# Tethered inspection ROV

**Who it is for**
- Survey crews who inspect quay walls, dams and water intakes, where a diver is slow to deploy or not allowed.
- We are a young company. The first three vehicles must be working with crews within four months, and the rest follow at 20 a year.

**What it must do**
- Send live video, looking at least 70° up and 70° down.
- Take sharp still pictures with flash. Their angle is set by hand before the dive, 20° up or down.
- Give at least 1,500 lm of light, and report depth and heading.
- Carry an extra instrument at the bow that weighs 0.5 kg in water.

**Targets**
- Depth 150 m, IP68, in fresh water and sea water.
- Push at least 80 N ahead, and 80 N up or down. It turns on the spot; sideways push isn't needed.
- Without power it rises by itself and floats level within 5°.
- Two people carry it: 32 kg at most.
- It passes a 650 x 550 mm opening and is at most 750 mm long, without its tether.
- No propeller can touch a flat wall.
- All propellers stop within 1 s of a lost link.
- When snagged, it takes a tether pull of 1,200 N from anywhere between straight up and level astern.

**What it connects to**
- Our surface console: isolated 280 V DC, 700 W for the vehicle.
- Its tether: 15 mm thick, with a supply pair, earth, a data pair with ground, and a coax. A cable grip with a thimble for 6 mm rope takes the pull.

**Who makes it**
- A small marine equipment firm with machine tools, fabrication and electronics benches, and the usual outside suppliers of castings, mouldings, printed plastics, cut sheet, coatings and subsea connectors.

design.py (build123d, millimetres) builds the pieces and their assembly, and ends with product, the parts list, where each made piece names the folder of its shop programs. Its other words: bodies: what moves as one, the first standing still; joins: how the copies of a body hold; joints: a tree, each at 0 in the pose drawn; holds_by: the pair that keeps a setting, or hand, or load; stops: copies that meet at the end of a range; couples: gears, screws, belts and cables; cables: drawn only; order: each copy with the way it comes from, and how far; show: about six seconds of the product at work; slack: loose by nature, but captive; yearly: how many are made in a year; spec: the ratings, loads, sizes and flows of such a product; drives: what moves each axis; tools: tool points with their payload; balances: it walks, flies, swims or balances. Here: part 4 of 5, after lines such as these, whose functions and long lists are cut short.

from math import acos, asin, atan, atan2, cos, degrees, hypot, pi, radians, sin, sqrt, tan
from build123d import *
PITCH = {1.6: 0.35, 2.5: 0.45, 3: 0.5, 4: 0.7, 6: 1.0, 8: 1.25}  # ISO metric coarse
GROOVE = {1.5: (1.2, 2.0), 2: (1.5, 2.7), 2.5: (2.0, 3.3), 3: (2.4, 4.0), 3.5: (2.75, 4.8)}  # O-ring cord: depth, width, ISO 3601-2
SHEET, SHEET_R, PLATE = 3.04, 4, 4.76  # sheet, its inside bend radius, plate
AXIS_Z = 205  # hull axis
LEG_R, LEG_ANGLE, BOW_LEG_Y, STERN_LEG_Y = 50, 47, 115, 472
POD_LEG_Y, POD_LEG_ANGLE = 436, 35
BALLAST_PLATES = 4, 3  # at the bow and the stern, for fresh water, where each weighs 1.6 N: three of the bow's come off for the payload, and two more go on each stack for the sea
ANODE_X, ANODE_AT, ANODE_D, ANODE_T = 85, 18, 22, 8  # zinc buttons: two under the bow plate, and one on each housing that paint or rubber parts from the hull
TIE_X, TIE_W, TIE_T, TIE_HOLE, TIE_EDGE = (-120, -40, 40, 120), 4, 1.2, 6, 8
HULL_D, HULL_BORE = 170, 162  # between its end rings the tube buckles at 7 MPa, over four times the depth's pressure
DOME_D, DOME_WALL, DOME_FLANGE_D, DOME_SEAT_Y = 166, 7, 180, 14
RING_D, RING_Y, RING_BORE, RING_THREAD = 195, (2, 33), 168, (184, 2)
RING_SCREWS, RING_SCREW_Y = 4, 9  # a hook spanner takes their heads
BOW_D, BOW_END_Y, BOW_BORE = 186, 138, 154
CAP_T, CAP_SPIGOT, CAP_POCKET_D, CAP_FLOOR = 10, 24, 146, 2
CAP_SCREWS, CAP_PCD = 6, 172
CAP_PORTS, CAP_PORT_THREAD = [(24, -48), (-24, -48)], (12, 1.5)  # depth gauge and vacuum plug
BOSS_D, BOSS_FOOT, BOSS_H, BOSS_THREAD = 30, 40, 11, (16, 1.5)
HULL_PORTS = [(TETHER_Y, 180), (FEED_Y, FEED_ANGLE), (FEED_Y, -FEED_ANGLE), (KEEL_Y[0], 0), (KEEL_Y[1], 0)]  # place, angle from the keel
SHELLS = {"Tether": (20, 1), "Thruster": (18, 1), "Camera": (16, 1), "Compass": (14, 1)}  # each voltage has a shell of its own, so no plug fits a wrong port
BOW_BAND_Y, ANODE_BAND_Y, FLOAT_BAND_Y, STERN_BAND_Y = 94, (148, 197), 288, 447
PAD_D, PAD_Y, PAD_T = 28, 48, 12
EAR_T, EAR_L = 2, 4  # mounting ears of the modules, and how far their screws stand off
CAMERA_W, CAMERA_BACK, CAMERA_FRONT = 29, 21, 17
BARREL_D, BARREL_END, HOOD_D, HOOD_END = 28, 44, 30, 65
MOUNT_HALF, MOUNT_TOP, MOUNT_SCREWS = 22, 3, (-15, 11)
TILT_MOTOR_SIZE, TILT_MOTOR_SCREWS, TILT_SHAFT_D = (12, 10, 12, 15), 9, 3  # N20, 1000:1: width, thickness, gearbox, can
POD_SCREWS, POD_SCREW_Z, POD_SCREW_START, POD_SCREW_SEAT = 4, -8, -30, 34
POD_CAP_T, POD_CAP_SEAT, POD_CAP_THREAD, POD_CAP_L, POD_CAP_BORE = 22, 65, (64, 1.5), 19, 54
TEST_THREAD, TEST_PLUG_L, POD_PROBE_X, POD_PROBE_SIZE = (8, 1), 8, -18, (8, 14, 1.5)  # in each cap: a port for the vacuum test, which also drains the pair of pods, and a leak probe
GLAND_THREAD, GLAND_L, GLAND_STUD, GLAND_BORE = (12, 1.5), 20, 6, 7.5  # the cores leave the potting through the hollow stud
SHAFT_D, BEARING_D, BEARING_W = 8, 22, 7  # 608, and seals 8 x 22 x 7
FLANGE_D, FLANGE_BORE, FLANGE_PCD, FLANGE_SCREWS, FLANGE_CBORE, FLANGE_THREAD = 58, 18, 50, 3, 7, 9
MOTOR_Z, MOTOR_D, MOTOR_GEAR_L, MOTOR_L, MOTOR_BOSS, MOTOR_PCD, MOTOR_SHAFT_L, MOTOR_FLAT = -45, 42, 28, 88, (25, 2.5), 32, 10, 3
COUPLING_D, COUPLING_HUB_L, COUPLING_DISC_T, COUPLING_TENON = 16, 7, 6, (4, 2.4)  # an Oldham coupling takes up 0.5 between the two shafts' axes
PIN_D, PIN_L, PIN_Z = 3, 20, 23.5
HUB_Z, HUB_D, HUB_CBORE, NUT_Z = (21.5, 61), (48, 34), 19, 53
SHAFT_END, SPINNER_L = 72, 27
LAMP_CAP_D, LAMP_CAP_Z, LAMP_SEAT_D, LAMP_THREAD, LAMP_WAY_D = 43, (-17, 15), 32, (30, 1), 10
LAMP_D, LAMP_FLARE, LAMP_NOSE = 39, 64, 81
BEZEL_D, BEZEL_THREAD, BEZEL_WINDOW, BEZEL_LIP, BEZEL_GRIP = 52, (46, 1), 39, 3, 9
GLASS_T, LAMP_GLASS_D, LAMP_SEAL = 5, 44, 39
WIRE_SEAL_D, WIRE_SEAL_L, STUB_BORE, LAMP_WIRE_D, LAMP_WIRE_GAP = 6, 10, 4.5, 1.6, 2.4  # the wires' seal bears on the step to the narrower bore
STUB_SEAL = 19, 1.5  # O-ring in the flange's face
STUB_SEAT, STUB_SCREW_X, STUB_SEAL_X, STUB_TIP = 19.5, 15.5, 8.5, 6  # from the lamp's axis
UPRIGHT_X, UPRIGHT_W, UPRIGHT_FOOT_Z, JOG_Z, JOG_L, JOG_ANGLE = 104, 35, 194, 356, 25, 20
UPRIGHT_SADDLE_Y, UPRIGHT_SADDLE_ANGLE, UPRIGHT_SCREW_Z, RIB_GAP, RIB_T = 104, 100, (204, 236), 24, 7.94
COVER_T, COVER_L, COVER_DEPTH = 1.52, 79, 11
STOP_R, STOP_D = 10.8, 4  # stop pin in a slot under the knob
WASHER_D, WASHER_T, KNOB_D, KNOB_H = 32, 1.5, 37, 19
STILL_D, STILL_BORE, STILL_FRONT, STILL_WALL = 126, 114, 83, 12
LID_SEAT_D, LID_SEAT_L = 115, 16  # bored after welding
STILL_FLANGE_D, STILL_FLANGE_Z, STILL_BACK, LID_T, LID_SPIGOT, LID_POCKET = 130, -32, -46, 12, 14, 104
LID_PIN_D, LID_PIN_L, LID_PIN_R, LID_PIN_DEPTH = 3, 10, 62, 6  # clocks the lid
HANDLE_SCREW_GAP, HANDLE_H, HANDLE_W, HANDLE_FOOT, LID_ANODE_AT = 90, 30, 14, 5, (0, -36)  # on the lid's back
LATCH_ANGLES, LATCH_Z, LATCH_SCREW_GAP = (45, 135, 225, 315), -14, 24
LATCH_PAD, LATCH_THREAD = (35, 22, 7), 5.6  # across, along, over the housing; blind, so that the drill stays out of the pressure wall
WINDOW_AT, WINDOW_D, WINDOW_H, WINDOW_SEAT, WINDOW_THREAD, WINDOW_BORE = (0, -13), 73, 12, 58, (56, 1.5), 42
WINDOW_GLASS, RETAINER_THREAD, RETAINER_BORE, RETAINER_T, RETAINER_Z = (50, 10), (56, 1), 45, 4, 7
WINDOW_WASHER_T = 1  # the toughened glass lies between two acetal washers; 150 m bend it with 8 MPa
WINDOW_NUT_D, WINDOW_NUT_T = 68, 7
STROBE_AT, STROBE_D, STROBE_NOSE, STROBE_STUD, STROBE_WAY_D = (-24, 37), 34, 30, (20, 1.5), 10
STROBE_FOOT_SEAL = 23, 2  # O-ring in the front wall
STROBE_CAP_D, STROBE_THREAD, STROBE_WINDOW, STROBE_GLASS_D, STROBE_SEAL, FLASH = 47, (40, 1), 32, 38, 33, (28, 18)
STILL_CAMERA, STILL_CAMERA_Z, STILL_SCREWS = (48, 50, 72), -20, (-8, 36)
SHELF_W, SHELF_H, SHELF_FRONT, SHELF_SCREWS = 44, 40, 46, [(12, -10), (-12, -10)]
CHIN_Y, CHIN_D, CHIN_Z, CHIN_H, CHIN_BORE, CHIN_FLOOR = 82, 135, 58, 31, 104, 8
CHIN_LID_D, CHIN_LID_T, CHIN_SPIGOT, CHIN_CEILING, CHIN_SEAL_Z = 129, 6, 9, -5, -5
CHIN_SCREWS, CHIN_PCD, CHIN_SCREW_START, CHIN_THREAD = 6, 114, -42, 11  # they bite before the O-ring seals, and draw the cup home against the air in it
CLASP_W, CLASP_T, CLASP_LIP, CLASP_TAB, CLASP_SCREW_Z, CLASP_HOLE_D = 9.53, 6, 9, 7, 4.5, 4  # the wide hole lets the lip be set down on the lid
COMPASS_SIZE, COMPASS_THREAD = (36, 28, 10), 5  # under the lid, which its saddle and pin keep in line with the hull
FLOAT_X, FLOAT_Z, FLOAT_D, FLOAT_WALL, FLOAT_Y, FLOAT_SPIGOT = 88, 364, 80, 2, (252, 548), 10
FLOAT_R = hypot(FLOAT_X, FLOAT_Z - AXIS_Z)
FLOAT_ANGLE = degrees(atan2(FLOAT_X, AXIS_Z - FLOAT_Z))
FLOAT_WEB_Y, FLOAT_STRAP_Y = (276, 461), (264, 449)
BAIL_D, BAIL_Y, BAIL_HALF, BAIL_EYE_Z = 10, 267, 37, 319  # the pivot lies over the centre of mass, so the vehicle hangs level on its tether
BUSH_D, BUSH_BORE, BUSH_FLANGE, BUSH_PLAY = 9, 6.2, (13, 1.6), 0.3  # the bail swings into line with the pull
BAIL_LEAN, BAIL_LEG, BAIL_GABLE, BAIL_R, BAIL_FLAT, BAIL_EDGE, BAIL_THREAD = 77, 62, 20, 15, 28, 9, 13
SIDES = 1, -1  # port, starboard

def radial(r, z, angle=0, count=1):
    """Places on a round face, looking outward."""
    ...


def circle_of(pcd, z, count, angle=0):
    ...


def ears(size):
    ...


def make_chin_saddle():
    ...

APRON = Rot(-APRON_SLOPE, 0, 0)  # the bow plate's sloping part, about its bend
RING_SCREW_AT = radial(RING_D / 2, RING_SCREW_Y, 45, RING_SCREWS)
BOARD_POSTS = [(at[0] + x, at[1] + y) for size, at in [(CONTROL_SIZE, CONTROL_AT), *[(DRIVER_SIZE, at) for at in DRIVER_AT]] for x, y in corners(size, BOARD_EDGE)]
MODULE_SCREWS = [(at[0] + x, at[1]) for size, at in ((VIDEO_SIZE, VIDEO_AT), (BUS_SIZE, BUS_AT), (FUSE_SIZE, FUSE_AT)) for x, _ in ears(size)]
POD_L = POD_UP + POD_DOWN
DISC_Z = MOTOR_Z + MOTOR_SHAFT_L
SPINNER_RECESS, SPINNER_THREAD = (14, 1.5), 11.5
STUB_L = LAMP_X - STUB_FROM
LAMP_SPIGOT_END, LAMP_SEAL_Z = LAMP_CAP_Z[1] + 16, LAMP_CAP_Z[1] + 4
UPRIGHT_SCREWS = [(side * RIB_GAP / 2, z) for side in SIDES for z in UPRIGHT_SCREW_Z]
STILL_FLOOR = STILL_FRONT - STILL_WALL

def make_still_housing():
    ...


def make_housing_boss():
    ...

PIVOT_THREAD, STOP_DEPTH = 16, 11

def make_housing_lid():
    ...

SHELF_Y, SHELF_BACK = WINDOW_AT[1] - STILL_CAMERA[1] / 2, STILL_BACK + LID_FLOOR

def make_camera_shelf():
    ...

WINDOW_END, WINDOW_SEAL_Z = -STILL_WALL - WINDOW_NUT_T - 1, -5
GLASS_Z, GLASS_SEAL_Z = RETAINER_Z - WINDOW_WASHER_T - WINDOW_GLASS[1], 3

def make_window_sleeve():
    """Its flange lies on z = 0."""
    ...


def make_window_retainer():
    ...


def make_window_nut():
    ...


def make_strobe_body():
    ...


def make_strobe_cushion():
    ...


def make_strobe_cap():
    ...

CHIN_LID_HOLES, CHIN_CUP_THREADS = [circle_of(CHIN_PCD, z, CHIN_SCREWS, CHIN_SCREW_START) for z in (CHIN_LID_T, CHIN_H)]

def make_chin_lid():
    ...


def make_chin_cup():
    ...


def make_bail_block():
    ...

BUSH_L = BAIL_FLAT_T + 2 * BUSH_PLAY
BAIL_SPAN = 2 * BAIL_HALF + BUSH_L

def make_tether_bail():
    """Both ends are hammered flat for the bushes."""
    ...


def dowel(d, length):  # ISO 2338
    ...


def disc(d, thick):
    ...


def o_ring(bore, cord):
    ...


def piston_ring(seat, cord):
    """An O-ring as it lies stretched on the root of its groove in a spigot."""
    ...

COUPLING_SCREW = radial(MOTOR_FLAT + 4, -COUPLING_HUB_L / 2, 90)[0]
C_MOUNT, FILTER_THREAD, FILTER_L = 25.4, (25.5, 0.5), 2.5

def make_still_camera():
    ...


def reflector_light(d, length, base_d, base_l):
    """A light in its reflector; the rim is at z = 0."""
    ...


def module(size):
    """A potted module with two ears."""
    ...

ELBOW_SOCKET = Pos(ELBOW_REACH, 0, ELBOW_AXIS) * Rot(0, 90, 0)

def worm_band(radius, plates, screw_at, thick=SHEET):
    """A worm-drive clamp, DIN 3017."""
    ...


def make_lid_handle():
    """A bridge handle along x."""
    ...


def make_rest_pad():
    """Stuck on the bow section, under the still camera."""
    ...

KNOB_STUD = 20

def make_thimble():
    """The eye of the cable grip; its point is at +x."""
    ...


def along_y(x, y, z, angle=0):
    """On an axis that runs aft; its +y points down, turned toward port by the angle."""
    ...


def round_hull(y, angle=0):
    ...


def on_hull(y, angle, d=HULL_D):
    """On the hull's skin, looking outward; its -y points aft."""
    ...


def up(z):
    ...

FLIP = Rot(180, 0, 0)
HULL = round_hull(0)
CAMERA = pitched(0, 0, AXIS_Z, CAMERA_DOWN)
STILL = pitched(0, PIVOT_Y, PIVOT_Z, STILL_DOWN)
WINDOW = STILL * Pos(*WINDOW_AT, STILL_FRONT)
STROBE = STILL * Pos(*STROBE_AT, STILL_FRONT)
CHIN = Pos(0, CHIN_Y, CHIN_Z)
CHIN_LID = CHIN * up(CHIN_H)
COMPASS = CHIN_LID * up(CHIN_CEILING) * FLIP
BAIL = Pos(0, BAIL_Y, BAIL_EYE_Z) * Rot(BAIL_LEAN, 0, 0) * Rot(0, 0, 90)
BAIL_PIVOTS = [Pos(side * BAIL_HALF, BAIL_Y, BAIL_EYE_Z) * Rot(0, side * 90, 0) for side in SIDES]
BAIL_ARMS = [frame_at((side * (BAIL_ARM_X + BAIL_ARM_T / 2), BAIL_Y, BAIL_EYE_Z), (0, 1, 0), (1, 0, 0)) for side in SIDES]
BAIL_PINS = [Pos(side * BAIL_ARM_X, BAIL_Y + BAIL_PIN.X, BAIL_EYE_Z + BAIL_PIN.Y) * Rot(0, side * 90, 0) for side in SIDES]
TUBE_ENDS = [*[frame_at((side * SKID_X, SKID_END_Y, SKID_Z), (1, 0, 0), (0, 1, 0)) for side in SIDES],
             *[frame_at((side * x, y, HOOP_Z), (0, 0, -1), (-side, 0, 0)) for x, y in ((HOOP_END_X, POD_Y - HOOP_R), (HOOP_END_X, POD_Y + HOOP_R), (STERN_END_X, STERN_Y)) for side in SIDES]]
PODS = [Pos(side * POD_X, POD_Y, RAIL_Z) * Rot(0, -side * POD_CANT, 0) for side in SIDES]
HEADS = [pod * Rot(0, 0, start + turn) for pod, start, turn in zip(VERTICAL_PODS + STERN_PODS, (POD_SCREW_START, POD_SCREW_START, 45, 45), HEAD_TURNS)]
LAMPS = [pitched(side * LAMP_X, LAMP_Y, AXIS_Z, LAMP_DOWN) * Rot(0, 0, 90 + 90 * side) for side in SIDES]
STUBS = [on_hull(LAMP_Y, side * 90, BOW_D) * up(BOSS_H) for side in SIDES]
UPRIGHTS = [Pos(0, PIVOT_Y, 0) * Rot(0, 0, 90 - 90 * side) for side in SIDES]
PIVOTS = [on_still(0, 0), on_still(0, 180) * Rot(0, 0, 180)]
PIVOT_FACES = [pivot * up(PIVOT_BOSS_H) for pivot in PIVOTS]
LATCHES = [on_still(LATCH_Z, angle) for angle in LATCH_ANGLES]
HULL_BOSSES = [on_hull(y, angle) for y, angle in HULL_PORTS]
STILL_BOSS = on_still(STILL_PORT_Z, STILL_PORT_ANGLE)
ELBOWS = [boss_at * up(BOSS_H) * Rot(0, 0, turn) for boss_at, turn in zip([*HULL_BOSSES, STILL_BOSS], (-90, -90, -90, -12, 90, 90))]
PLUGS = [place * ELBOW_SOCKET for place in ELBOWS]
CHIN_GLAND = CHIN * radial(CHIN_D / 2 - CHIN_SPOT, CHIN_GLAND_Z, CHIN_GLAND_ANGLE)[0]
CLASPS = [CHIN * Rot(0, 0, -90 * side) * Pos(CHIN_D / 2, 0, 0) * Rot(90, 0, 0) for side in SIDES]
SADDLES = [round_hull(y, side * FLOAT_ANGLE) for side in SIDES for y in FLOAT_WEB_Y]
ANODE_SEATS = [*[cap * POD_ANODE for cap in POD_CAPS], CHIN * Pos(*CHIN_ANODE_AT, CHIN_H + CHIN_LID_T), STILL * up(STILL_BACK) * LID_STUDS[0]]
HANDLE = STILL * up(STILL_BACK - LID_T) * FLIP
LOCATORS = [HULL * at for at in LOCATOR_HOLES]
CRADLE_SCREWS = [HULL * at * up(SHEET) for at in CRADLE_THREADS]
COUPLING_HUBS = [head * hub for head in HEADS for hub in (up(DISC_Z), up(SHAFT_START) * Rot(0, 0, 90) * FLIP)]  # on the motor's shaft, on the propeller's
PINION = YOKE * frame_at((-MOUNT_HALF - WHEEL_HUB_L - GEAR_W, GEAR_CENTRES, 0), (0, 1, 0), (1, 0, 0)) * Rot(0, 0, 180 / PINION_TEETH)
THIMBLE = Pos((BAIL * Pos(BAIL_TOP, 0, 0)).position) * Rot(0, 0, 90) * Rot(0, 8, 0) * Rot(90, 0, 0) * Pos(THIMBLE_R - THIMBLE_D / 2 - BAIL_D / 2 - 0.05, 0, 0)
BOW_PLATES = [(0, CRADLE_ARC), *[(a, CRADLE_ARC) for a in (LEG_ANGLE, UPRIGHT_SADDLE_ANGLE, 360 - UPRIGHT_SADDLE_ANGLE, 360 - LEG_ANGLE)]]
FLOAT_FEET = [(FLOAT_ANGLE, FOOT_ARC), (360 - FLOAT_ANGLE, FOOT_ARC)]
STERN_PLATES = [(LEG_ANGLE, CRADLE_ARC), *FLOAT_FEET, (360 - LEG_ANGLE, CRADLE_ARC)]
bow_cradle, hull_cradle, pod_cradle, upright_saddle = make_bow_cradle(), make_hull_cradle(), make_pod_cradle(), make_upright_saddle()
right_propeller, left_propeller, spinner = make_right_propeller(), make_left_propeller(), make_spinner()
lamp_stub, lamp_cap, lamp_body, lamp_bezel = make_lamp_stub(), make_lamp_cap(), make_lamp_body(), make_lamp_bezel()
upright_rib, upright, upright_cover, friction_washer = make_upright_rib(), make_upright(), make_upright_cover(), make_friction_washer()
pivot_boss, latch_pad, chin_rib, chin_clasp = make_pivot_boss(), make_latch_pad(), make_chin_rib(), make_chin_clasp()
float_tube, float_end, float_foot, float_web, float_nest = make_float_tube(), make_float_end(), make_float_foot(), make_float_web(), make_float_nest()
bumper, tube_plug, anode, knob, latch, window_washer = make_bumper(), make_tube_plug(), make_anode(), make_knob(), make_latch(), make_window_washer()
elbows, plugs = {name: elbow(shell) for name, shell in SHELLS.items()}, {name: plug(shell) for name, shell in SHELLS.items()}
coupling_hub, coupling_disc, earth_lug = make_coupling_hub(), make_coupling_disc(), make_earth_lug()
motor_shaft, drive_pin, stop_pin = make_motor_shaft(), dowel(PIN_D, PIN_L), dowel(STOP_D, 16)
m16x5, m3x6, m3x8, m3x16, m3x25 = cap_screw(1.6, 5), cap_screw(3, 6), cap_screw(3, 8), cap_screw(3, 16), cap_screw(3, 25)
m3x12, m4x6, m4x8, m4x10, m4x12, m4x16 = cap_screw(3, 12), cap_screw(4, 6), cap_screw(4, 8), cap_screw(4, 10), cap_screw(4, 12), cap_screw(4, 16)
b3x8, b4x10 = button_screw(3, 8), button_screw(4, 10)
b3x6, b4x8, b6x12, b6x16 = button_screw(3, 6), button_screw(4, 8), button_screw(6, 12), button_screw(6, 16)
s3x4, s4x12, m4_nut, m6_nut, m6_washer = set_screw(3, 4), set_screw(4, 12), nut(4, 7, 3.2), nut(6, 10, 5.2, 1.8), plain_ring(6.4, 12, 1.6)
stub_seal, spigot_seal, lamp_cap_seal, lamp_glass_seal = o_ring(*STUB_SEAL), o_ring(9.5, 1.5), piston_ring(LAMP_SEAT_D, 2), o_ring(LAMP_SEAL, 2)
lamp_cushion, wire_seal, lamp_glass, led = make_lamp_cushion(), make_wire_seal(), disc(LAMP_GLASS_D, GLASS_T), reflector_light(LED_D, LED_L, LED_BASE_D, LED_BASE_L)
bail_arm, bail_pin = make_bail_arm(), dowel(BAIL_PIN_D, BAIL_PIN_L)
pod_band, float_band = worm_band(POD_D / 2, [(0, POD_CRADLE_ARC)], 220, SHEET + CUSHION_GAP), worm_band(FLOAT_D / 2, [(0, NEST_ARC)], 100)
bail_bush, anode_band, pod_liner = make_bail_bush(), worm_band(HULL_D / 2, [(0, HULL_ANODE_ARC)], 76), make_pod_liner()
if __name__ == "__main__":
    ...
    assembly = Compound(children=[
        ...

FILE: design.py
        *[place * COUPLING_SCREW * s3x4 for place in COUPLING_HUBS],  # Coupling screw
        *[place * up(DISC_Z) * coupling_disc for place in HEADS],  # Coupling disc
        *[place * radial(-PIN_L / 2, PIN_Z)[0] * drive_pin for place in HEADS],  # Drive pin
        *[place * right_propeller for place in HEADS[1::2]],  # Right propeller
        *[place * left_propeller for place in HEADS[::2]],  # Left propeller
        *[place * up(NUT_Z) * m6_washer for place in HEADS],  # Propeller washer
        *[place * up(NUT_Z + 1.6) * m6_nut for place in HEADS],  # Propeller nut
        *[place * up(HUB_Z[1]) * Rot(0, 0, 90) * spinner for place in HEADS],  # Spinner
        *[place * lamp_stub for place in STUBS],  # Lamp stub
        *[place * up(GROOVE[STUB_SEAL[1]][0] / 2) * stub_seal for place in STUBS],  # Stub seal
        *[place * up(STUB_L - STUB_SEAL_X) * spigot_seal for place in STUBS],  # Spigot seal
        *[place * up(STUB_L - STUB_TIP - WIRE_SEAL_L) * wire_seal for place in STUBS],  # Wire seal
        *[place * lamp_cap for place in LAMPS],  # Lamp cap
        *[place * Pos(STUB_SCREW_X, 0, LAMP_CAP_Z[0]) * FLIP * s4x12 for place in LAMPS],  # Lamp screw
        *[place * up(LAMP_SEAL_Z) * lamp_cap_seal for place in LAMPS],  # Lamp cap seal
        *[place * lamp_body for place in LAMPS],  # Lamp body
        *[place * up(LAMP_NOSE) * led for place in LAMPS],  # Lamp LED
        *[place * up(LAMP_NOSE - GROOVE[2][0] / 2) * lamp_glass_seal for place in LAMPS],  # Lamp glass seal
        *[place * up(LAMP_NOSE) * lamp_glass for place in LAMPS],  # Lamp glass
        *[place * up(LAMP_NOSE + GLASS_T) * lamp_cushion for place in LAMPS],  # Lamp cushion
        *[place * up(LAMP_NOSE) * lamp_bezel for place in LAMPS],  # Lamp bezel
        *[round_hull(UPRIGHT_SADDLE_Y, side * UPRIGHT_SADDLE_ANGLE) * upright_saddle for side in SIDES],  # Upright saddle
        *[place * Pos(0, y * RIB_GAP / 2, AXIS_Z) * Rot(90, 0, 0) * upright_rib for place in UPRIGHTS for y in SIDES],  # Upright rib
        *[place * upright for place in UPRIGHTS],  # Upright
        *[place * Pos(UPRIGHT_X + PLATE, 0, UPRIGHT_FOOT_Z) * upright_cover for place in UPRIGHTS],  # Upright cover
        *[place * Pos(UPRIGHT_X + PLATE + COVER_T, *at) * Rot(0, 90, 0) * m4x12 for place in UPRIGHTS for at in UPRIGHT_SCREWS],  # Upright screw
        on_hull(PAD_Y, 180, BOW_D) * make_rest_pad(),  # Rest pad-1
        STILL * make_still_housing(),  # Still housing-1
        *[place * pivot_boss for place in PIVOTS],  # Pivot boss
        *[place * up(-STOP_DEPTH) * stop_pin for place in [face * Pos(STOP_R, 0) for face in PIVOT_FACES]],  # Stop pin
        *[place * friction_washer for place in PIVOT_FACES],  # Friction washer
        *[place * up(WASHER_T + PLATE) * knob for place in PIVOT_FACES],  # Clamp knob
        STILL_BOSS * make_housing_boss(),  # Housing boss-1
        *[place * latch_pad for place in LATCHES],  # Latch pad
        *[place * up(LATCH_PAD[2]) * latch for place in LATCHES],  # Latch
        *[place * Pos(side * LATCH_SCREW_GAP / 2, 0, LATCH_PAD[2] + 1.5) * m4x6 for place in LATCHES for side in SIDES],  # Latch screw
        STILL * Pos(0, LID_PIN_R, STILL_BACK + LID_PIN_DEPTH - LID_PIN_L) * dowel(LID_PIN_D, LID_PIN_L),  # Lid pin-1
        STILL * up(STILL_BACK) * make_housing_lid(),  # Housing lid-1
        STILL * up(STILL_BACK + LID_SPIGOT / 2) * piston_ring(LID_SEAT_D, 2.5),  # Lid seal-1
        HANDLE * make_lid_handle(),  # Lid handle-1
        *[HANDLE * Pos(side * HANDLE_SCREW_GAP / 2, 0, HANDLE_FOOT) * b4x10 for side in SIDES],  # Handle screw
        STILL * make_camera_shelf(),  # Camera shelf-1
        *[STILL * Pos(*at, SHELF_BACK + SHEET) * m3x8 for at in SHELF_SCREWS],  # Shelf screw
        STILL * Pos(*WINDOW_AT) * make_still_camera(),  # Still camera-1
        *[STILL * Pos(0, SHELF_Y - SHEET, z) * Rot(90, 0, 0) * m3x8 for z in STILL_SCREWS],  # Still camera screw
        WINDOW * make_window_sleeve(),  # Window sleeve-1
        WINDOW * up(WINDOW_SEAL_Z) * piston_ring(WINDOW_SEAT, 2),  # Sleeve seal-1
        WINDOW * up(-STILL_WALL) * FLIP * make_window_nut(),  # Window nut-1
        WINDOW * up(GLASS_SEAL_Z) * o_ring(49.5, 2),  # Window seal-1
        *[WINDOW * up(z - WINDOW_WASHER_T) * window_washer for z in (GLASS_Z, RETAINER_Z)],  # Window washer
        WINDOW * up(GLASS_Z) * disc(*WINDOW_GLASS),  # Window glass-1

        WINDOW * up(RETAINER_Z) * make_window_retainer(),  # Window retainer-1
        STROBE * make_strobe_body(),  # Strobe body-1
        STROBE * up(-GROOVE[2][0] / 2) * o_ring(*STROBE_FOOT_SEAL),  # Strobe seal-1
        STROBE * up(STROBE_NOSE) * reflector_light(*FLASH, 9, 4),  # Flash-1
        STROBE * up(STROBE_NOSE - GROOVE[2][0] / 2) * o_ring(STROBE_SEAL, 2),  # Strobe glass seal-1
        STROBE * up(STROBE_NOSE) * disc(STROBE_GLASS_D, GLASS_T),  # Strobe glass-1
        STROBE * up(STROBE_NOSE + GLASS_T) * make_strobe_cushion(),  # Strobe cushion-1
        STROBE * up(STROBE_NOSE) * make_strobe_cap(),  # Strobe cap-1
        round_hull(BOW_BAND_Y) * make_chin_saddle(),  # Chin saddle-1
        *[round_hull(BOW_BAND_Y + side * RIB_GAP / 2) * chin_rib for side in SIDES],  # Chin rib
        CHIN_LID * make_chin_lid(),  # Chin lid-1
        CHIN_LID * up(CHIN_SEAL_Z) * piston_ring(CHIN_BORE, 2.5),  # Chin seal-1
        CHIN * make_chin_cup(),  # Chin cup-1
        *[CHIN_LID * at * m3x16 for at in CHIN_LID_HOLES],  # Chin screw
        COMPASS * module(COMPASS_SIZE),  # Compass-1
        *[COMPASS * Pos(*at, EAR_T) * m3x6 for at in ears(COMPASS_SIZE)],  # Compass screw
        *[place * chin_clasp for place in CLASPS],  # Chin clasp
        *[place * Pos(CLASP_T, CLASP_SCREW_Z) * Rot(0, 90, 0) * m3x12 for place in CLASPS],  # Clasp screw
        *[place * float_foot for place in SADDLES],  # Float foot
        *[place * float_web for place in SADDLES],  # Float web
        *[place * Pos(0, FLOAT_R) * Rot(0, 0, 180) * float_nest for place in SADDLES],  # Float nest
        *[along_y(side * FLOAT_X, FLOAT_Y[0], FLOAT_Z) * float_tube for side in SIDES],  # Float tube
        *[along_y(side * FLOAT_X, y, FLOAT_Z) * Rot(turn, 0, 0) * float_end for side in SIDES for y, turn in zip(FLOAT_Y, (180, 0))],  # Float end
        *[along_y(side * FLOAT_X, y, FLOAT_Z, side * FLOAT_ANGLE + 180) * Rot(0, 90 + 90 * side, 0) * float_band for side in SIDES for y in FLOAT_STRAP_Y],  # Float band
        round_hull(BAIL_Y, 180) * make_bail_block(),  # Bail block-1
        *[place * bail_arm for place in BAIL_ARMS],  # Bail arm
        *[place * bail_pin for place in BAIL_PINS],  # Bail stop
        BAIL * Pos(-BAIL_EDGE, -BAIL_SPAN / 2, 0) * make_tether_bail(),  # Tether bail-1
        *[place * bail_bush for place in BAIL_PIVOTS],  # Bail bush
        *[place * up(BUSH_L + BUSH_FLANGE[1]) * b6x16 for place in BAIL_PIVOTS],  # Bail screw
        THIMBLE * make_thimble(),  # Grip thimble-1
        round_hull(BOW_BAND_Y) * worm_band(BOW_D / 2, BOW_PLATES, 222),  # Bow band-1
        *[round_hull(y) * Rot(0, turn, 0) * anode_band for y, turn in zip(ANODE_BAND_Y, (0, 180))],  # Anode band
        round_hull(FLOAT_BAND_Y) * worm_band(HULL_D / 2, FLOAT_FEET, 80),  # Saddle band-1
        round_hull(STERN_BAND_Y) * worm_band(HULL_D / 2, STERN_PLATES, 258),  # Stern band-1
        ELBOWS[0] * elbows["Tether"],  # Tether connector-1
        PLUGS[0] * plugs["Tether"],  # Tether plug-1
        *[place * elbows["Thruster"] for place in ELBOWS[1:3]],  # Thruster connector
        *[place * plugs["Thruster"] for place in PLUGS[1:3]],  # Thruster plug
        ELBOWS[3] * elbows["Compass"],  # Compass connector-1
        PLUGS[3] * plugs["Compass"],  # Compass plug-1
        *[place * elbows["Camera"] for place in ELBOWS[4:]],  # Camera connector
        *[place * plugs["Camera"] for place in PLUGS[4:]],  # Camera plug
    ])


# ---------------------------------------------------------------- pieces
AL, AL_TUBE, AL_SHEET, STAINLESS, ACETAL = "aluminium 6061-T6", "aluminium 6061-T4", "aluminium 5052-H32", "stainless steel 316", "acetal (POM)"
WHITE, BLACK, GREY, BARE, BRIGHT = "white paint", "black paint", "#a09e96 anodised aluminium", "aluminium", "stainless steel"


def thread(size, z0, z1, male=False, place=Pos()):
    d, pitch = size if isinstance(size, tuple) else (size, PITCH[size])
    return {"male": male, "d": d, "pitch": pitch, "from": spot(place, 0, 0, z0), "to": spot(place, 0, 0, z1)}


def spot(place, *at):
    return [round(c, 3) for c in (place * Pos(*at) if at else place).position]


def way(place, *along):
    """A direction of a place; its +z unless another is given."""
    return [round(c, 6) for c in (place * Pos(*(along or (0, 0, 1)))).position - place.position]


def made(material, finish, *names):
    return {name: {"folder": name.lower().replace(" ", "_"), "material": material, "finish": finish} for name in names}


def standard(what, *names, finish=BRIGHT):
    return {name: {"bought": what, "finish": finish} for name in names}


def o_rings(sizes):
    return {name: {"bought": f"ORING {size}", "finish": "black rubber", "material": "rubber NBR"} for name, size in sizes.items()}


def unit(what, material, finish, grams, *threads):
    return {"bought": what, "material": material, "finish": finish, "grams": grams, **({"threads": list(threads)} if threads else {})}


def band(size, grams):
    return {**unit(f"worm-drive clamp DIN 3017, {size} x 12, A4", STAINLESS, BRIGHT, grams), "flexible": True}


def tie():
    return {**unit("cable tie 4 mm", "PA6", "black plastic", 1), "flexible": True}


def connector(name, poles):
    """The bulkhead half and the cable's half."""
    shell = SHELLS[name]
    return {f"{name} connector": unit(f"orientable right-angle underwater connector, shell {shell[0]}, {poles}, M16 x 1.5 with its seal", STAINLESS, "#8d8b85 stainless steel", 130,
                                      thread(BOSS_THREAD, 0, 1 - BOSS_H, True), thread(shell, 0, -12, place=ELBOW_SOCKET)),
            f"{name} plug": unit(f"moulded underwater cable plug, shell {shell[0]}, {poles}, keyed, with its locking sleeve", "PA6", "black rubber", 35, thread(shell, 0, -12, True))}


THRUSTER_MOTOR = "planetary gear motor 42 mm, 48 V 100 W, 6:1, 1330 rpm without load, 0.82 N m"
TILT_GEAR_MOTOR = "micro metal gear motor N20, 1000:1, 12 V, 30 rpm, 0.17 N m"
POTENTIOMETER = "hollow-shaft potentiometer 10k, 6 mm D bore, 340 degrees"
TILT_BALL_BEARING = "flanged ball bearing F686ZZ, 6 x 13 x 5"
LENS_THREAD = C_MOUNT, 0.794

PIECES = {
    **made(AL_TUBE, BLACK, "Port rail", "Starboard rail", "Cross tube", "Stern hoop", "Stern strut", "Guard post", "Guard hoop", "Bow leg", "Stern leg", "Pod leg"),
    **made(AL_SHEET, BLACK, "Bow cradle", "Stern cradle", "Pod cradle", "Bow plate", "Stern plate", "Upright rib", "Upright", "Upright cover", "Float foot", "Float web", "Float nest", "Upright saddle"),
    **made(AL, BLACK, "Guard stay", "Tube plug"),
    **made(STAINLESS, BLACK, "Ballast plate"),
    **made(AL, WHITE, "Bow section", "Hull tube", "Stern collar", "Hull boss", "Lamp boss", "Bow ring", "Stern cap", "Vertical pod", "Stern pod", "Pod cap", "Pod head", "Spinner",
           "Still housing", "Pivot boss", "Housing boss", "Latch pad", "Housing lid", "Chin lid", "Chin cup", "Chin clasp", "Float tube", "Float end", "Bail block", "Bail arm"),
    **made(AL_SHEET, WHITE, "Chin saddle", "Chin rib"),
    **made(AL, GREY, "Lamp cap", "Lamp body", "Lamp bezel", "Window sleeve", "Window retainer", "Window nut", "Strobe body", "Strobe cap"),
    **made(AL_SHEET, BARE, "Tray", "Port cheek", "Starboard cheek", "Camera shelf"),
    **made(AL_SHEET, "#2a2a2e paint", "Bulkhead"),
    **made(AL, BARE, "Yoke bar", "Camera mount", "Motor flange", "Outer spacer"),
    **made(STAINLESS, BRIGHT, "Stub axle", "Inner spacer", "Lamp stub", "Tether bail", "Bail bush"),
    **made(STAINLESS, "chrome", "Propeller shaft"),
    **made(ACETAL, "white plastic", "Tray foot", "Tilt wheel", "Slip washer"),
    **made(ACETAL, "black plastic", "Window washer"),
    **made("PA12", "white plastic", "Right propeller", "Left propeller", "Supply cover"),
    **made("brass C360", "brass", "Tilt pinion"),
    **made("acrylic", "clear", "Dome"),
    **made("rubber NBR", "black rubber", "Dome cushion", "Lamp cushion", "Strobe cushion", "Friction washer", "Pod liner"),
    **made("FR4", "green plastic", "Control board", "Driver board", "Supply board"),
    "Seal spacer": {"folder": "outer_spacer", "material": AL, "finish": BARE},
    **standard("ISO4762 M1.6x5", "Tilt motor screw"),
    **standard("ISO4762 M3x6", "Board screw", "Module screw", "Probe screw", "Cheek screw", "Potentiometer screw", "Compass screw"),
    **standard("ISO4762 M3x6", "Ring screw", finish=WHITE),
    **standard("ISO4762 M3x8", "Bar screw", "Cover screw", "Shelf screw", "Still camera screw"),
    **standard("ISO4762 M3x12", "Clasp screw"),
    **standard("ISO4762 M3x16", "Wheel screw", "Foot screw", "Chin screw"),
    **standard("ISO4762 M3x25", "Converter screw", "Flange screw"),
    **standard("ISO4762 M4x6", "Latch screw"),
    **standard("ISO4762 M4x8", "Earth screw"),
    **standard("ISO4762 M4x10", "Tray screw", "Bulkhead screw"),
    **standard("ISO4762 M4x12", "Upright screw"),
    **standard("ISO4762 M4x16", "Stern screw", "Ballast screw", "Motor screw"),
    **standard("ISO7380 M3x6", "Camera screw"),
    **standard("ISO7380 M3x8", "Head screw"),
    **standard("ISO7380 M4x8", "Anode screw"),
    **standard("ISO7380 M4x10", "Handle screw"),
    **standard("ISO7380 M6x12", "Cradle screw"),
    **standard("ISO7380 M6x16", "Bail screw"),
    **standard("ISO4026 M2.5x3", "Pinion screw"),
    **standard("ISO4026 M3x4", "Coupling screw"),
    **standard("ISO4026 M4x12", "Lamp screw", "Anode stud"),
    **standard("ISO4032 M4", "Ballast nut"),
    **standard("ISO7040 M6", "Propeller nut"),
    **standard("ISO7089 M6", "Propeller washer"),
    **standard("ISO2338 3x10", "Lid pin"),
    **standard("ISO2338 3x12", "Tilt stop"),
    **standard("ISO2338 3x20", "Drive pin"),
    **standard("ISO2338 3x26", "Tilt pin"),
    **standard("ISO2338 4x8", "Locating pin"),
    **standard("ISO2338 4x16", "Stop pin"),
    **standard("ISO2338 6x16", "Bail stop"),
    **standard("STANDOFF M3x10", "Standoff"),
    **standard("BEARING 608", "Bearing outer", "Bearing inner", finish="steel"),
    **o_rings({"Dome seal": "166x3", "Stub seal": "19x1.5", "Spigot seal": "9.5x1.5", "Lamp glass seal": "39x2", "Window seal": "49.5x2", "Strobe seal": "23x2", "Strobe glass seal": "33x2"}),
    **o_rings({"Stern seal": "153x3.5", "Head seal": "57x2.5", "Pod cap seal": "59x2.5", "Lamp cap seal": "28x2", "Lid seal": "108x2.5", "Sleeve seal": "54x2", "Chin seal": "97x2.5"}),  # stretched by 2 to 4%
    "Thruster motor": unit(THRUSTER_MOTOR, "steel", "zinc steel", 520, *[thread(4, 0, -8, place=at) for at in circle_of(MOTOR_PCD, 0, 4, 45)]),
    "Motor shaft": unit(THRUSTER_MOTOR, "steel", "steel", 11),
    "Flag plug": unit("insulated flag receptacle for a 6.3 x 0.8 tab, 1.5 mm2", "PA6", "blue plastic", 1),
    "Coupling hub": unit("Oldham coupling hub 16, bore 8, 1.6 N m", "aluminium", BARE, 3, thread(3, COUPLING_D / 2 - MOTOR_FLAT - 4, SHAFT_D / 2 - MOTOR_FLAT - 4, place=COUPLING_SCREW)),
    "Coupling disc": unit("Oldham coupling disc 16", ACETAL, "black plastic", 1.3),
    "Shaft seal": unit("pressure shaft seal 8 x 22 x 7, NBR, 20 bar", "rubber NBR", "black rubber", 3),
    "Circlip": {**unit("external circlip DIN 471, 8 x 0.8", "spring steel", "blackened steel", 0.2), "flexible": True},
    "Tilt motor": unit(TILT_GEAR_MOTOR, "steel", "zinc steel", 8.5, *[thread(1.6, 0, -1.5, place=Pos(side * TILT_MOTOR_SCREWS / 2, 0)) for side in SIDES]),
    "Tilt motor shaft": unit(TILT_GEAR_MOTOR, "steel", "steel", 1.5),
    "Tilt bearing outer": unit(TILT_BALL_BEARING, "steel", "steel", 2.3),
    "Tilt bearing inner": unit(TILT_BALL_BEARING, "steel", "steel", 0.8),
    "Potentiometer": unit(POTENTIOMETER, "PBT-GF30", "black plastic", 5),
    "Potentiometer rotor": unit(POTENTIOMETER, "PBT-GF30", "white plastic", 1),
    "Video camera": unit("colour video camera 12 V 2 W, C-mount, 29 x 29", "aluminium", BARE, 55, thread(LENS_THREAD, CAMERA_FRONT, CAMERA_FRONT - 4),
                         *[thread(3, 0, -4, place=Pos(0, CAMERA_W / 2, z) * Rot(-90, 0, 0)) for z in MOUNT_SCREWS]),
    "Lens": unit("C-mount lens 6 mm f/1.4", "aluminium", BARE, 35, thread(LENS_THREAD, CAMERA_FRONT, CAMERA_FRONT - 3.5, True), thread(FILTER_THREAD, BARREL_END, BARREL_END - FILTER_L - 0.6)),
    "Wide converter": unit("wide-angle converter 0.6 x, M25.5 x 0.5", "aluminium", "#3a3a3e anodised aluminium", 25, thread(FILTER_THREAD, BARREL_END, BARREL_END - FILTER_L, True)),
    "Still camera": unit("autofocus still camera module 20 MP, 12 V 5 W, records on its own card, with release input, preview video and flash contact", "aluminium", "black plastic", 260,
                         *[thread(3, 0, -6, place=Pos(0, -STILL_CAMERA[1] / 2, z) * Rot(90, 0, 0)) for z in STILL_SCREWS]),
    "Flash": unit("LED flash module 12 V 5 W with its driver, reservoir and trigger input, in a 28 mm reflector", "aluminium", "chrome", 12),
    "Lamp LED": unit("LED spot module 35 mm with its driver, 12 V 10 W, 1000 lm, dimmable", "aluminium", "chrome", 35),
    "Lamp glass": unit("toughened glass disc 44 x 5", "glass", "clear", 19),
    "Window glass": unit("toughened optical glass disc 50 x 10", "glass", "clear", 49),
    "Strobe glass": unit("toughened glass disc 38 x 5", "glass", "clear", 14),
    "Thruster converter": unit("DOSA half-brick DC-DC converter, 280 V to 48 V 600 W, negative on/off logic", "aluminium", "black plastic", 110),
    "Service converter": unit("DOSA quarter-brick DC-DC converter, 280 V to 12 V 100 W, negative on/off logic", "aluminium", "black plastic", 70),
    "Converter spacer": unit("aluminium round spacer M3 x 3, plain, outside 5", "aluminium", BARE, 0.2),
    "Video transmitter": unit("video line driver 12 V 1 W with two inputs and a select line, potted", "ABS", "blue plastic", 22),
    "Bus block": unit("distribution block, 48 V 20 A and 12 V 10 A", "PA6", "grey plastic", 25),
    "Fuse block": unit("touch-proof fuse block with a 4 A 400 V DC fuse", "PA6", "black plastic", 20),
    "Leak probe": unit("leak probe 5 V", "ABS", "red plastic", 10),
    "Pod probe": unit("leak probe 5 V, self-adhesive", "FR4", "red plastic", 0.4),
    "Compass": unit("tilt-compensated compass module 5 V, serial", "ABS", "black plastic", 14),
    "Desiccant": unit("silica gel pack 10 g, self-adhesive", "fabric", "white plastic", 10),
    "Depth gauge": unit("digital pressure transmitter 0 to 30 bar, 5 V, I2C, 24 bit, resolves 2 mm of water, M12 x 1.5 with its seal", STAINLESS, BRIGHT, 45, thread(CAP_PORT_THREAD, 0, -CAP_T - CAP_FLOOR, True)),
    "Vacuum plug": unit("screw plug M12 x 1.5 with its seal", STAINLESS, BRIGHT, 22, thread(CAP_PORT_THREAD, 0, -CAP_T, True)),
    "Test plug": unit("screw plug M8 x 1 with its seal", STAINLESS, BRIGHT, 7, thread(TEST_THREAD, 0, -TEST_PLUG_L, True)),
    "Penetrator": unit("cable penetrator M12 x 1.5, potted, for jackets of 6 to 7 mm, with its seal, 30 bar", STAINLESS, BRIGHT, 24, thread(GLAND_THREAD, 0, -GLAND_STUD, True)),
    **connector("Tether", "8 poles 600 V 10 A, earth first"), **connector("Thruster", "6 poles 300 V 10 A"),
    **connector("Camera", "5 poles 300 V 5 A"), **connector("Compass", "4 poles 300 V 3 A"),
    "Clamp knob": unit("lobed knob 37 with an M8 x 20 stud", "PA6-GF30", "black plastic", 26, thread(8, 0, -KNOB_STUD, True)),
    "Latch": unit("spring toggle latch, A4", STAINLESS, BRIGHT, 42),
    "Grip thimble": unit("rope thimble 6 mm, A4, on a cable grip", STAINLESS, BRIGHT, 12),
    **{name: unit("zinc button anode 22 x 8, M4", "zinc", "zinc steel", 18, thread(4, 0, -ANODE_T)) for name in ("Anode", "Housing anode")},
    "Hull anode": unit("zinc anode 80 g on a cast-in aluminium strap", "zinc", "zinc steel", 93),
    "Lid handle": unit("bridge handle, screws 90 apart", "PA6-GF30", "black plastic", 24),
    "Bumper": unit("self-amalgamating rubber tape", "rubber EPDM", "black rubber", 70),
    "End sleeve": unit("rubber hose 22 x 2, 38 long", "rubber EPDM", "#4a4c50 rubber", 7),
    "Wire seal": unit("two-wire seal plug for a 6 mm bore", "rubber NBR", "black rubber", 0.4),
    "Camera grommet": unit("grommet for a 32 mm hole in 3 mm sheet", "rubber EPDM", "black rubber", 2),
    "Side grommet": unit("grommet for a 16 mm hole in 3 mm sheet", "rubber EPDM", "black rubber", 1),
    "Tray edging": unit("edge protector for 3 mm sheet, 183 long", "rubber EPDM", "black rubber", 3),
    "Earth lug": unit("ring terminal DIN 46237, 4-1.5", "copper", "zinc steel", 1),
    "Earth washer": unit("serrated lock washer DIN 6798 A, M4, A4", STAINLESS, BRIGHT, 0.14),
    "Rest pad": unit("self-adhesive rubber buffer 28 x 12", "rubber EPDM", "black rubber", 8),
    "Sleeve tie": tie(), "Plate tie": tie(), "Rail tie": tie(), "Tailed tie": tie(),
    "Pod band": band("60-80", 24), "Float band": band("70-90", 26),
    "Bow band": band("180-200", 48), "Anode band": band("160-180", 44), "Saddle band": band("160-180", 44), "Stern band": band("160-180", 44),
}

for name, threads in {
    "Bow section": [thread(RING_THREAD, DOME_SEAT_Y + 3, RING_Y[1] - 3, True)],
    "Bow ring": [thread(RING_THREAD, RING_Y[1], DOME_SEAT_Y + 1)],
    "Vertical pod": [thread(POD_CAP_THREAD, 9 - POD_L, POD_CAP_L + 1 - POD_L)],
    "Pod cap": [thread(POD_CAP_THREAD, POD_CAP_L, 11.5, True)],
    "Propeller shaft": [thread(6, SHAFT_END, NUT_Z - 0.5, True)],
    "Spinner": [thread(6, SPINNER_RECESS[1], SPINNER_RECESS[1] + SPINNER_THREAD)],
    "Lamp boss": [thread(BOSS_THREAD, BOSS_H, 0)],
    "Lamp stub": [thread(BOSS_THREAD, 1 - BOSS_H, -3, True)],
    "Lamp cap": [thread(LAMP_THREAD, LAMP_SPIGOT_END, LAMP_CAP_Z[1] + 9, True)],
    "Lamp body": [thread(LAMP_THREAD, LAMP_CAP_Z[1] + 8, LAMP_SPIGOT_END + 1), thread(BEZEL_THREAD, LAMP_NOSE - GROOVE[2][0], LAMP_FLARE + 6, True)],
    "Lamp bezel": [thread(BEZEL_THREAD, -BEZEL_GRIP, 0)],
    "Window sleeve": [thread(WINDOW_THREAD, WINDOW_END, -STILL_WALL, True), thread(RETAINER_THREAD, WINDOW_H, RETAINER_Z + 1)],
    "Window nut": [thread(WINDOW_THREAD, 0, WINDOW_NUT_T)],
    "Window retainer": [thread(RETAINER_THREAD, 0, RETAINER_T, True)],
    "Still housing": [thread(STROBE_STUD, STILL_FRONT, STILL_FLOOR, place=Pos(*STROBE_AT))],
    "Strobe body": [thread(STROBE_STUD, 1 - STILL_WALL, -3, True), thread(STROBE_THREAD, STROBE_NOSE - GROOVE[2][0], STROBE_NOSE - 10, True)],
    "Strobe cap": [thread(STROBE_THREAD, -BEZEL_GRIP, 0)],
}.items():
    PIECES[name]["threads"] = threads


# ---------------------------------------------------------------- bodies and joins
def ones(*names, k=1):
    return [f"{name}-{k}" for name in names]


def many(name, count, k=1):
    """The k-th set of so many copies."""
    return [f"{name}-{count * (k - 1) + i + 1}" for i in range(count)]


def joined(how, *pairs):
    """Each pair: a copy, and the copies that it is joined to."""
    return [[first, other, how] for first, others in pairs for other in ([others] if isinstance(others, str) else others)]


BOTH, FOUR = (1, 2), (1, 2, 3, 4)
RAIL_NAMES = ones("Port rail", "Starboard rail")
THRUSTERS = "port vertical", "starboard vertical", "port stern", "starboard stern"
PROPELLERS = ["Left propeller-1", "Right propeller-1", "Left propeller-2", "Right propeller-2"]
PORTS = ("Tether", 1), ("Thruster", 1), ("Thruster", 2), ("Compass", 1), ("Camera", 1)  # on the hull

BODIES = {
    "frame": [],
    "camera": [*ones("Camera mount", "Video camera", "Lens", "Wide converter", "Tilt wheel", "Tilt pin", "Potentiometer rotor"),
               *many("Stub axle", 2), *many("Camera screw", 2), *many("Wheel screw", 2), *many("Tilt bearing inner", 2)],
    "bail": ones("Tether bail", "Grip thimble"),
    "pinion": ones("Tilt pinion", "Tilt motor shaft", "Pinion screw"),
    **{f"{name} rotor": [PROPELLERS[k - 1], *many("Bearing inner", 2, k), *many("Coupling hub", 2, k), *many("Coupling screw", 2, k),
                         *ones("Motor shaft", "Propeller shaft", "Coupling disc", "Inner spacer", "Circlip", "Drive pin", "Propeller washer", "Propeller nut", "Spinner", k=k)]
       for k, name in zip(FOUR, THRUSTERS)},
    "still camera": [*ones("Still housing", "Housing boss", "Housing lid", "Lid pin", "Lid seal", "Camera shelf", "Still camera", "Window sleeve", "Sleeve seal", "Window nut", "Window seal", "Window glass",
                           "Window retainer", "Strobe body", "Strobe seal", "Flash", "Strobe glass seal", "Strobe glass", "Strobe cushion", "Strobe cap", "Lid handle"),
                     *ones("Camera connector", "Camera plug", k=2), *ones("Housing anode", "Anode stud", k=4),
                     *[copy for name in ("Pivot boss", "Stop pin", "Friction washer", "Clamp knob", "Shelf screw", "Still camera screw", "Window washer", "Handle screw") for copy in many(name, 2)],
                     *many("Latch pad", 4), *many("Latch", 4), *many("Latch screw", 8)],
}

# The welds are TIG fillets with 5356 filler, made in jigs before painting; every seal seat beside a weld is finished after it. The floats are bonded with epoxy.
# Paint is masked off the seats of the anodes and the earth lugs, and off the faces between each housing and its lid, cap or head, so that these share its anode.
# Screws in metal, but for those of anodes and earth, and the pressed ends of the stub axles are set with thread locker, which has no join of its own
# The knobs and the lamps' set screws are drawn tight and have no joints: slackened, they let the still camera and the lamps be aimed
JOINS = [
    *joined("weld", *[(rail, [*ones("Cross tube", "Stern hoop", "Bow plate", "Stern plate"), *ones("Stern strut", "Guard post", "Bow leg", "Stern leg", "Pod leg", k=k)]) for k, rail in zip(BOTH, RAIL_NAMES)],
            ("Stern hoop-1", [*many("Stern strut", 2), *many("Guard stay", 2)]), ("Bow plate-1", "Cross tube-1"),
            *[(f"Guard hoop-{k}", ones("Guard post", "Guard stay", k=k)) for k in BOTH],
            *[(f"{name} leg-{k}", f"{name} cradle-{k}") for name in ("Bow", "Stern", "Pod") for k in BOTH],
            *[(rail, f"Tube plug-{k}") for k, rail in zip(BOTH, RAIL_NAMES)], *[(f"Guard hoop-{k}", [f"Tube plug-{k + 2}", f"Tube plug-{k + 4}"]) for k in BOTH], ("Stern hoop-1", many("Tube plug", 2, 4)),
            ("Hull tube-1", [*ones("Bow section", "Stern collar", "Bail block"), *many("Bail arm", 2), *many("Hull boss", len(HULL_PORTS))]), ("Bow section-1", many("Lamp boss", 2)), ("Bail block-1", many("Bail arm", 2)),
            *[(f"Vertical pod-{k}", f"Stern pod-{k}") for k in BOTH], *[(f"Upright saddle-{k}", many("Upright rib", 2, k)) for k in BOTH],
            ("Still housing-1", ["Housing boss-1", *many("Pivot boss", 2), *many("Latch pad", 4)]),
            ("Chin saddle-1", many("Chin rib", 2)), ("Chin lid-1", many("Chin rib", 2)),
            *[(f"Float web-{k}", ones("Float foot", "Float nest", k=k)) for k in FOUR]),
    *joined("clamp", ("Bow band-1", [*ones("Bow section", "Chin saddle"), *many("Bow cradle", 2), *many("Upright saddle", 2)]),
            *[(copy, ones("Hull tube", "Hull anode")) for copy in many("Anode band", 2)], ("Saddle band-1", ["Hull tube-1", "Float foot-1", "Float foot-3"]),
            ("Stern band-1", ["Hull tube-1", "Float foot-2", "Float foot-4", *many("Stern cradle", 2)]),
            *[(copy, ones("Stern pod", "Pod cradle", k=k)) for k in BOTH for copy in many("Pod band", 2, k)],
            *[(f"Float band-{k}", [f"Float tube-{(k + 1) // 2}", f"Float nest-{k}"]) for k in FOUR]),
    *joined("tie", ("Cross tube-1", many("Plate tie", len(TIE_X))), *[(f"End sleeve-{k}", many("Sleeve tie", 2, k)) for k in BOTH], *zip(RAIL_NAMES, ones("Rail tie", "Tailed tie"))),
    *joined("solder", ("Supply board-1", ones("Thruster converter", "Service converter"))),
    *joined("press", ("Tray-1", many("Standoff", len(BOARD_POSTS))), ("Camera mount-1", [*many("Stub axle", 2), "Tilt pin-1"]), ("Still housing-1", "Lid pin-1"),
            *[(f"Stub axle-{k}", f"Tilt bearing inner-{k}") for k in BOTH], ("Port cheek-1", ["Tilt bearing outer-1", *many("Tilt stop", 2)]), ("Starboard cheek-1", "Tilt bearing outer-2"),
            *[(f"Pod head-{k}", many("Shaft seal", 2, k)) for k in FOUR], *[(f"Propeller shaft-{k}", [f"Drive pin-{k}", *many("Bearing inner", 2, k)]) for k in FOUR],
            *[(f"Pivot boss-{k}", f"Stop pin-{k}") for k in BOTH], *[(f"Lamp stub-{k}", f"Wire seal-{k}") for k in BOTH],
            ("Bow section-1", many("Locating pin", len(LOCATORS))), ("Stern hoop-1", many("End sleeve", 2)),
            *[(f"Bail arm-{k}", f"Bail stop-{k}") for k in BOTH], *[(f"Thruster motor-{k}", many("Flag plug", 2, k)) for k in FOUR]),
    *joined("glue", *[(f"Float tube-{k}", many("Float end", 2, k)) for k in BOTH], ("Bow section-1", "Rest pad-1"), ("Tray-1", "Desiccant-1"), *[(f"Pod cap-{k}", f"Pod probe-{k}") for k in BOTH],
            *[(f"Pod cradle-{k}", f"Pod liner-{k}") for k in BOTH], *[(f"Propeller shaft-{k}", f"Spinner-{k}") for k in FOUR]),  # the spinners by thread locker
    *joined("snap", *[(f"Propeller shaft-{k}", f"Circlip-{k}") for k in FOUR]),
    *joined("linked", ("Tether bail-1", "Grip thimble-1"), *[(rail, f"Bumper-{k}") for k, rail in zip(BOTH, RAIL_NAMES)]),  # the wound tape fuses to itself
]

# ---------------------------------------------------------------- order of assembly
ABOVE, BELOW, AHEAD, ASTERN, PORT, STARBOARD = [0, 0, 1], [0, 0, -1], [0, -1, 0], [0, 1, 0], [1, 0, 0], [-1, 0, 0]
OUTBOARD = PORT, STARBOARD


def put(copies, start=None, travel=40, **how):
    step = {"put": [copies] if isinstance(copies, str) else list(copies), **how}
    return {**step, "from": start, "travel": travel} if start else step


def group(name, *steps):
    return {"group": name, "steps": list(steps)}


def each(copies, places, travel=40):
    """One step a copy, each along its own place's +z."""
    return [put(copy, way(place), travel) for copy, place in zip(copies, places)]


def outward(angle):
    return way(on_hull(0, angle))


def frame_steps():
    ballast = many("Ballast plate", sum(BALLAST_PLATES))
    steps = [put("Port rail-1"), put("Cross tube-1", STARBOARD), put("Starboard rail-1", STARBOARD),
             group("stern", put("Stern hoop-1"), put(many("Stern strut", 2), BELOW)), put("@stern", ASTERN, 60),
             put("Bow plate-1", way(APRON)), put("Stern plate-1", ABOVE), put(many("Guard post", 2), ABOVE), put(many("Guard hoop", 2), ABOVE), put(many("Guard stay", 2), ABOVE),
             put([*many("Bow leg", 2), *many("Stern leg", 2)], ABOVE)]
    for k, side in zip(BOTH, SIDES):
        steps += [put(f"Pod leg-{k}", way(Rot(0, side * POD_LEG_ANGLE, 0)), 20), put(ones("Bow cradle", "Stern cradle", k=k), outward(180 + side * LEG_ANGLE))]
    return [*steps, put(many("Pod cradle", 2), ABOVE), *each(many("Tube plug", len(TUBE_ENDS)), TUBE_ENDS, 20),
            put(many("Pod liner", 2), ABOVE), *each(many("End sleeve", 2), TUBE_ENDS[-2:], 45),
            put([*many("Sleeve tie", 4), *ones("Rail tie", "Tailed tie"), *many("Plate tie", len(TIE_X))], in_place="tied"), put(many("Bumper", 2), in_place="wound"),
            *[put(copy, path=[[0, 0, 40], [0, -60, 0]]) for copy in ballast[:BALLAST_PLATES[0]]], *[put(copy, ABOVE) for copy in ballast[BALLAST_PLATES[0]:]],
            put(many("Ballast screw", 8), ABOVE, 25), put(many("Ballast nut", 8), BELOW, 10),
            put(many("Anode screw", 2), way(APRON), 12), put(many("Anode", 2), way(APRON * FLIP), 8)]


def anode_steps(k):
    return [put(copy, way(ANODE_SEATS[k - 1]), 15) for copy in ones("Anode stud", "Housing anode", k=k)]


def drive_steps(k):
    """The motor's leads hang out of the pod's mouth, and are plugged on before the drive goes in."""
    out, back = way(HEADS[k - 1]), way(HEADS[k - 1] * FLIP)
    bearings = [[f"Bearing outer-{i}", f"Bearing inner-{i}"] for i in (2 * k - 1, 2 * k)]
    hubs = [[put(f"Coupling hub-{i}", start), put(f"Coupling screw-{i}", way(COUPLING_HUBS[i - 1] * COUPLING_SCREW), 10)] for i, start in ((2 * k - 1, out), (2 * k, back))]
    return [group(f"motor {k}", put(ones("Thruster motor", "Motor shaft", k=k)), *hubs[0], put(f"Coupling disc-{k}", out), put(f"Motor flange-{k}", out), put(many("Motor screw", 4, k), out)),
            group(f"drive {k}", put(f"Propeller shaft-{k}"), put(bearings[0], back), put(ones("Inner spacer", "Outer spacer", k=k), back), put(bearings[1], back), put(f"Circlip-{k}", back), *hubs[1],
                  put(f"Pod head-{k}", out, 110), put(f"@motor {k}", back), put(many("Flange screw", FLANGE_SCREWS, k), back, 100),
                  *[put(copy, out, 80) for copy in (f"Shaft seal-{2 * k - 1}", f"Seal spacer-{k}", f"Shaft seal-{2 * k}")], put(f"Head seal-{k}", back, 120),
                  put(f"Drive pin-{k}", way(HEADS[k - 1], 1, 0, 0)), put(many("Flag plug", 2, k), back, 15)),
            put(f"@drive {k}", out, 150), *each(many("Head screw", POD_SCREWS, k), [HEADS[k - 1] * at for at in radial(0, 0, 0, POD_SCREWS)], 15)]

def thruster_steps():
    """A pod's cap is screwed home while its leads are still loose, and stays on for service; each pair of pods is tested under vacuum before its plug goes in."""
    steps = []
    for k in BOTH:
        below = way(PODS[k - 1] * FLIP)
        steps += [group(f"pods {k}", put(f"Vertical pod-{k}"), put(f"Stern pod-{k}", ASTERN)), put(f"@pods {k}", path=[[0, 0, 16], [0, -560, 0]]), put(many("Pod band", 2, k), in_place="opened"),
                  group(f"pod cap {k}", put(f"Pod cap-{k}"), put(ones("Pod cap seal", "Pod probe", k=k), way(PODS[k - 1]))), put(f"@pod cap {k}", below, 25), put(f"Penetrator-{k}", below, 10), *anode_steps(k),
                  *drive_steps(k + 2), *drive_steps(k), put(f"Test plug-{k}", below, 12)]
    for k, head in zip(FOUR, HEADS):
        steps += [put(copy, way(head), 60) for copy in (PROPELLERS[k - 1], *ones("Propeller washer", "Propeller nut", "Spinner", k=k))]
    return steps


def earth_steps(k):
    return [put(copy, AHEAD, 70) for copy in ones("Earth lug", "Earth washer", "Earth screw", k=k)]


def tray_steps():
    return [group("tray", put("Tray-1"), put(many("Standoff", len(BOARD_POSTS)), BELOW, 15), put("Tray edging-1", ABOVE),
                  put(["Control board-1", *many("Driver board", 4)], ABOVE), put(many("Board screw", len(BOARD_POSTS)), ABOVE),
                  put(ones("Video transmitter", "Bus block", "Fuse block", "Desiccant"), ABOVE), put(many("Module screw", len(MODULE_SCREWS)), ABOVE), put("Leak probe-1", BELOW), put(many("Probe screw", 2), BELOW)),
            group("electronics", put("Stern cap-1"), *[put(copy, AHEAD, 30) for copy in many("Stern seal", 2)], put(ones("Depth gauge", "Vacuum plug"), ASTERN),
                  put(ones("Thruster converter", "Service converter"), AHEAD), put(many("Converter spacer", 8), AHEAD), put("Supply board-1", AHEAD), put(many("Converter screw", 8), AHEAD),
                  *earth_steps(3), put("Supply cover-1", AHEAD, 60), put(many("Cover screw", 2), AHEAD, 60),
                  put("@tray", AHEAD), put(many("Tray screw", 2), path=[[0, -30, 0], [0, 0, -60]]),
                  put("Tray foot-1", AHEAD), put(many("Foot screw", 2), AHEAD))]


def camera_steps():
    sight, top = way(CAMERA), way(CAMERA, 0, 1, 0)
    bearings = [ones("Tilt bearing outer", "Tilt bearing inner", k=k) for k in BOTH]
    return [group("port cheek", put("Port cheek-1"), put(many("Tilt stop", 2), PORT), put(bearings[0], STARBOARD)),
            group("starboard cheek", put("Starboard cheek-1"), put(bearings[1], PORT), put(ones("Tilt motor", "Tilt motor shaft"), STARBOARD), put(many("Tilt motor screw", 2), PORT),
                  put("Tilt pinion-1", PORT), put("Pinion screw-1", way(PINION, 0, 1, 0), 10)),
            group("camera", put("Camera mount-1"), put(["Stub axle-1", "Tilt pin-1"], PORT), put("Stub axle-2", STARBOARD), put("Tilt wheel-1", STARBOARD), put(many("Wheel screw", 2), STARBOARD),
                  put("Video camera-1", sight, 50), put(many("Camera screw", 2), top), put("Lens-1", sight), put("Wide converter-1", sight), put("@starboard cheek", STARBOARD),
                  put("Yoke bar-1", PORT), put("@port cheek", PORT), put(many("Bar screw", 2), PORT), put(many("Bar screw", 2, 2), STARBOARD), put(ones("Potentiometer", "Potentiometer rotor"), PORT),
                  put(many("Potentiometer screw", 2), PORT), put("Bulkhead-1", ASTERN), put(many("Cheek screw", 4), ASTERN), put(["Camera grommet-1", *many("Side grommet", 2)], ASTERN))]


def hull_steps():
    """The bow and the tube are each welded and finished, then joined; the bare hull slides aft into its cradles, and is screwed to those at the bow."""
    return [group("hull tube", put("Hull tube-1"), put("Stern collar-1", ASTERN), *each(many("Hull boss", len(HULL_PORTS)), HULL_BOSSES), put("Bail block-1", ABOVE), put(many("Bail arm", 2), ASTERN)),
            group("hull", put("Bow section-1"), *each(many("Lamp boss", 2), STUBS), put("@hull tube", ASTERN), *each(many("Locating pin", len(LOCATORS)), LOCATORS, 10),
                  *each(many("Bail stop", 2), BAIL_PINS, 20), put("Rest pad-1", ABOVE)),
            put("@hull", path=[[0, 0, 16], [0, -700, 0]]), *each(many("Cradle screw", 2), CRADLE_SCREWS, 15)]


def mount_steps():
    """Each band is drawn tight as soon as its saddles are on."""
    steps = [put("Hull anode-1", BELOW, 15), put(many("Anode band", 2), in_place="opened")]
    for k, pin in zip(BOTH, LOCATORS[1:]):
        steps += [group(f"upright mount {k}", put(f"Upright saddle-{k}"), put(many("Upright rib", 2, k), OUTBOARD[k - 1])), put(f"@upright mount {k}", way(pin))]
    steps += [group("chin", put("Chin saddle-1"), put(many("Chin rib", 2), BELOW), put("Chin lid-1", BELOW), *anode_steps(3), put("Chin seal-1", BELOW, 15), put("Compass-1", BELOW), put(many("Compass screw", 2), BELOW),
                    group("chin cup", put("Chin cup-1"), put("Penetrator-3", way(CHIN_GLAND))), put("@chin cup", BELOW), put(many("Chin screw", CHIN_SCREWS), ABOVE, 20),
                    *[put(f"{name}-{k}", start) for k, start in zip(BOTH, (AHEAD, ASTERN)) for name in ("Chin clasp", "Clasp screw")]),
              put("@chin", path=[[0, 0, -13], [0, -220, 0]]), put("Bow band-1", in_place="opened"),
              group("bail", put("Tether bail-1"), put("Grip thimble-1", along="Tether bail-1")), put("@bail", ABOVE),
              *[put(f"{name}-{k}", OUTBOARD[k - 1], 20) for k in BOTH for name in ("Bail bush", "Bail screw")]]
    for band_name, pair in (("Stern band-1", (2, 4)), ("Saddle band-1", (1, 3))):
        for k, side in zip(pair, SIDES):
            out = way(SADDLES[k - 1], 0, 1, 0)
            aside = [[side * 28, 0, 14]] if band_name == "Saddle band-1" else [[10 * c for c in out], [0, 60, 0]]  # the forward pair slides in under the bail's arms
            steps += [group(f"float saddle {k}", put(f"Float foot-{k}"), put(f"Float web-{k}", out), put(f"Float nest-{k}", out)), put(f"@float saddle {k}", path=[*aside, [0, 0, 100]])]
        steps.append(put(band_name, in_place="opened"))
    return steps


def wiring_steps():
    """Connectors, lamps and the camera go on the open hull, and their leads are drawn out at the stern; the tray is plugged up there, then slid home. The dome closes the hull last."""
    return [*each([f"{name} connector-{k}" for name, k in PORTS], ELBOWS, 20), *earth_steps(1), *earth_steps(2), *lamp_steps(1), *lamp_steps(2),
            *camera_steps(), put("@camera", AHEAD, 80), put(many("Bulkhead screw", 4), AHEAD, 80),
            *tray_steps(), put("@electronics", ASTERN, 420), put(many("Stern screw", CAP_SCREWS), ASTERN),
            put("Dome seal-1", AHEAD, 80), put("Dome-1", AHEAD, 80), put("Dome cushion-1", AHEAD, 100), put("Slip washer-1", AHEAD, 100),
            group("ring", put("Bow ring-1"), *each(many("Ring screw", RING_SCREWS), [HULL * at for at in RING_SCREW_AT], 10)), put("@ring", AHEAD, 120),
            *each([f"{name} plug-{k}" for name, k in PORTS], PLUGS, 20)]
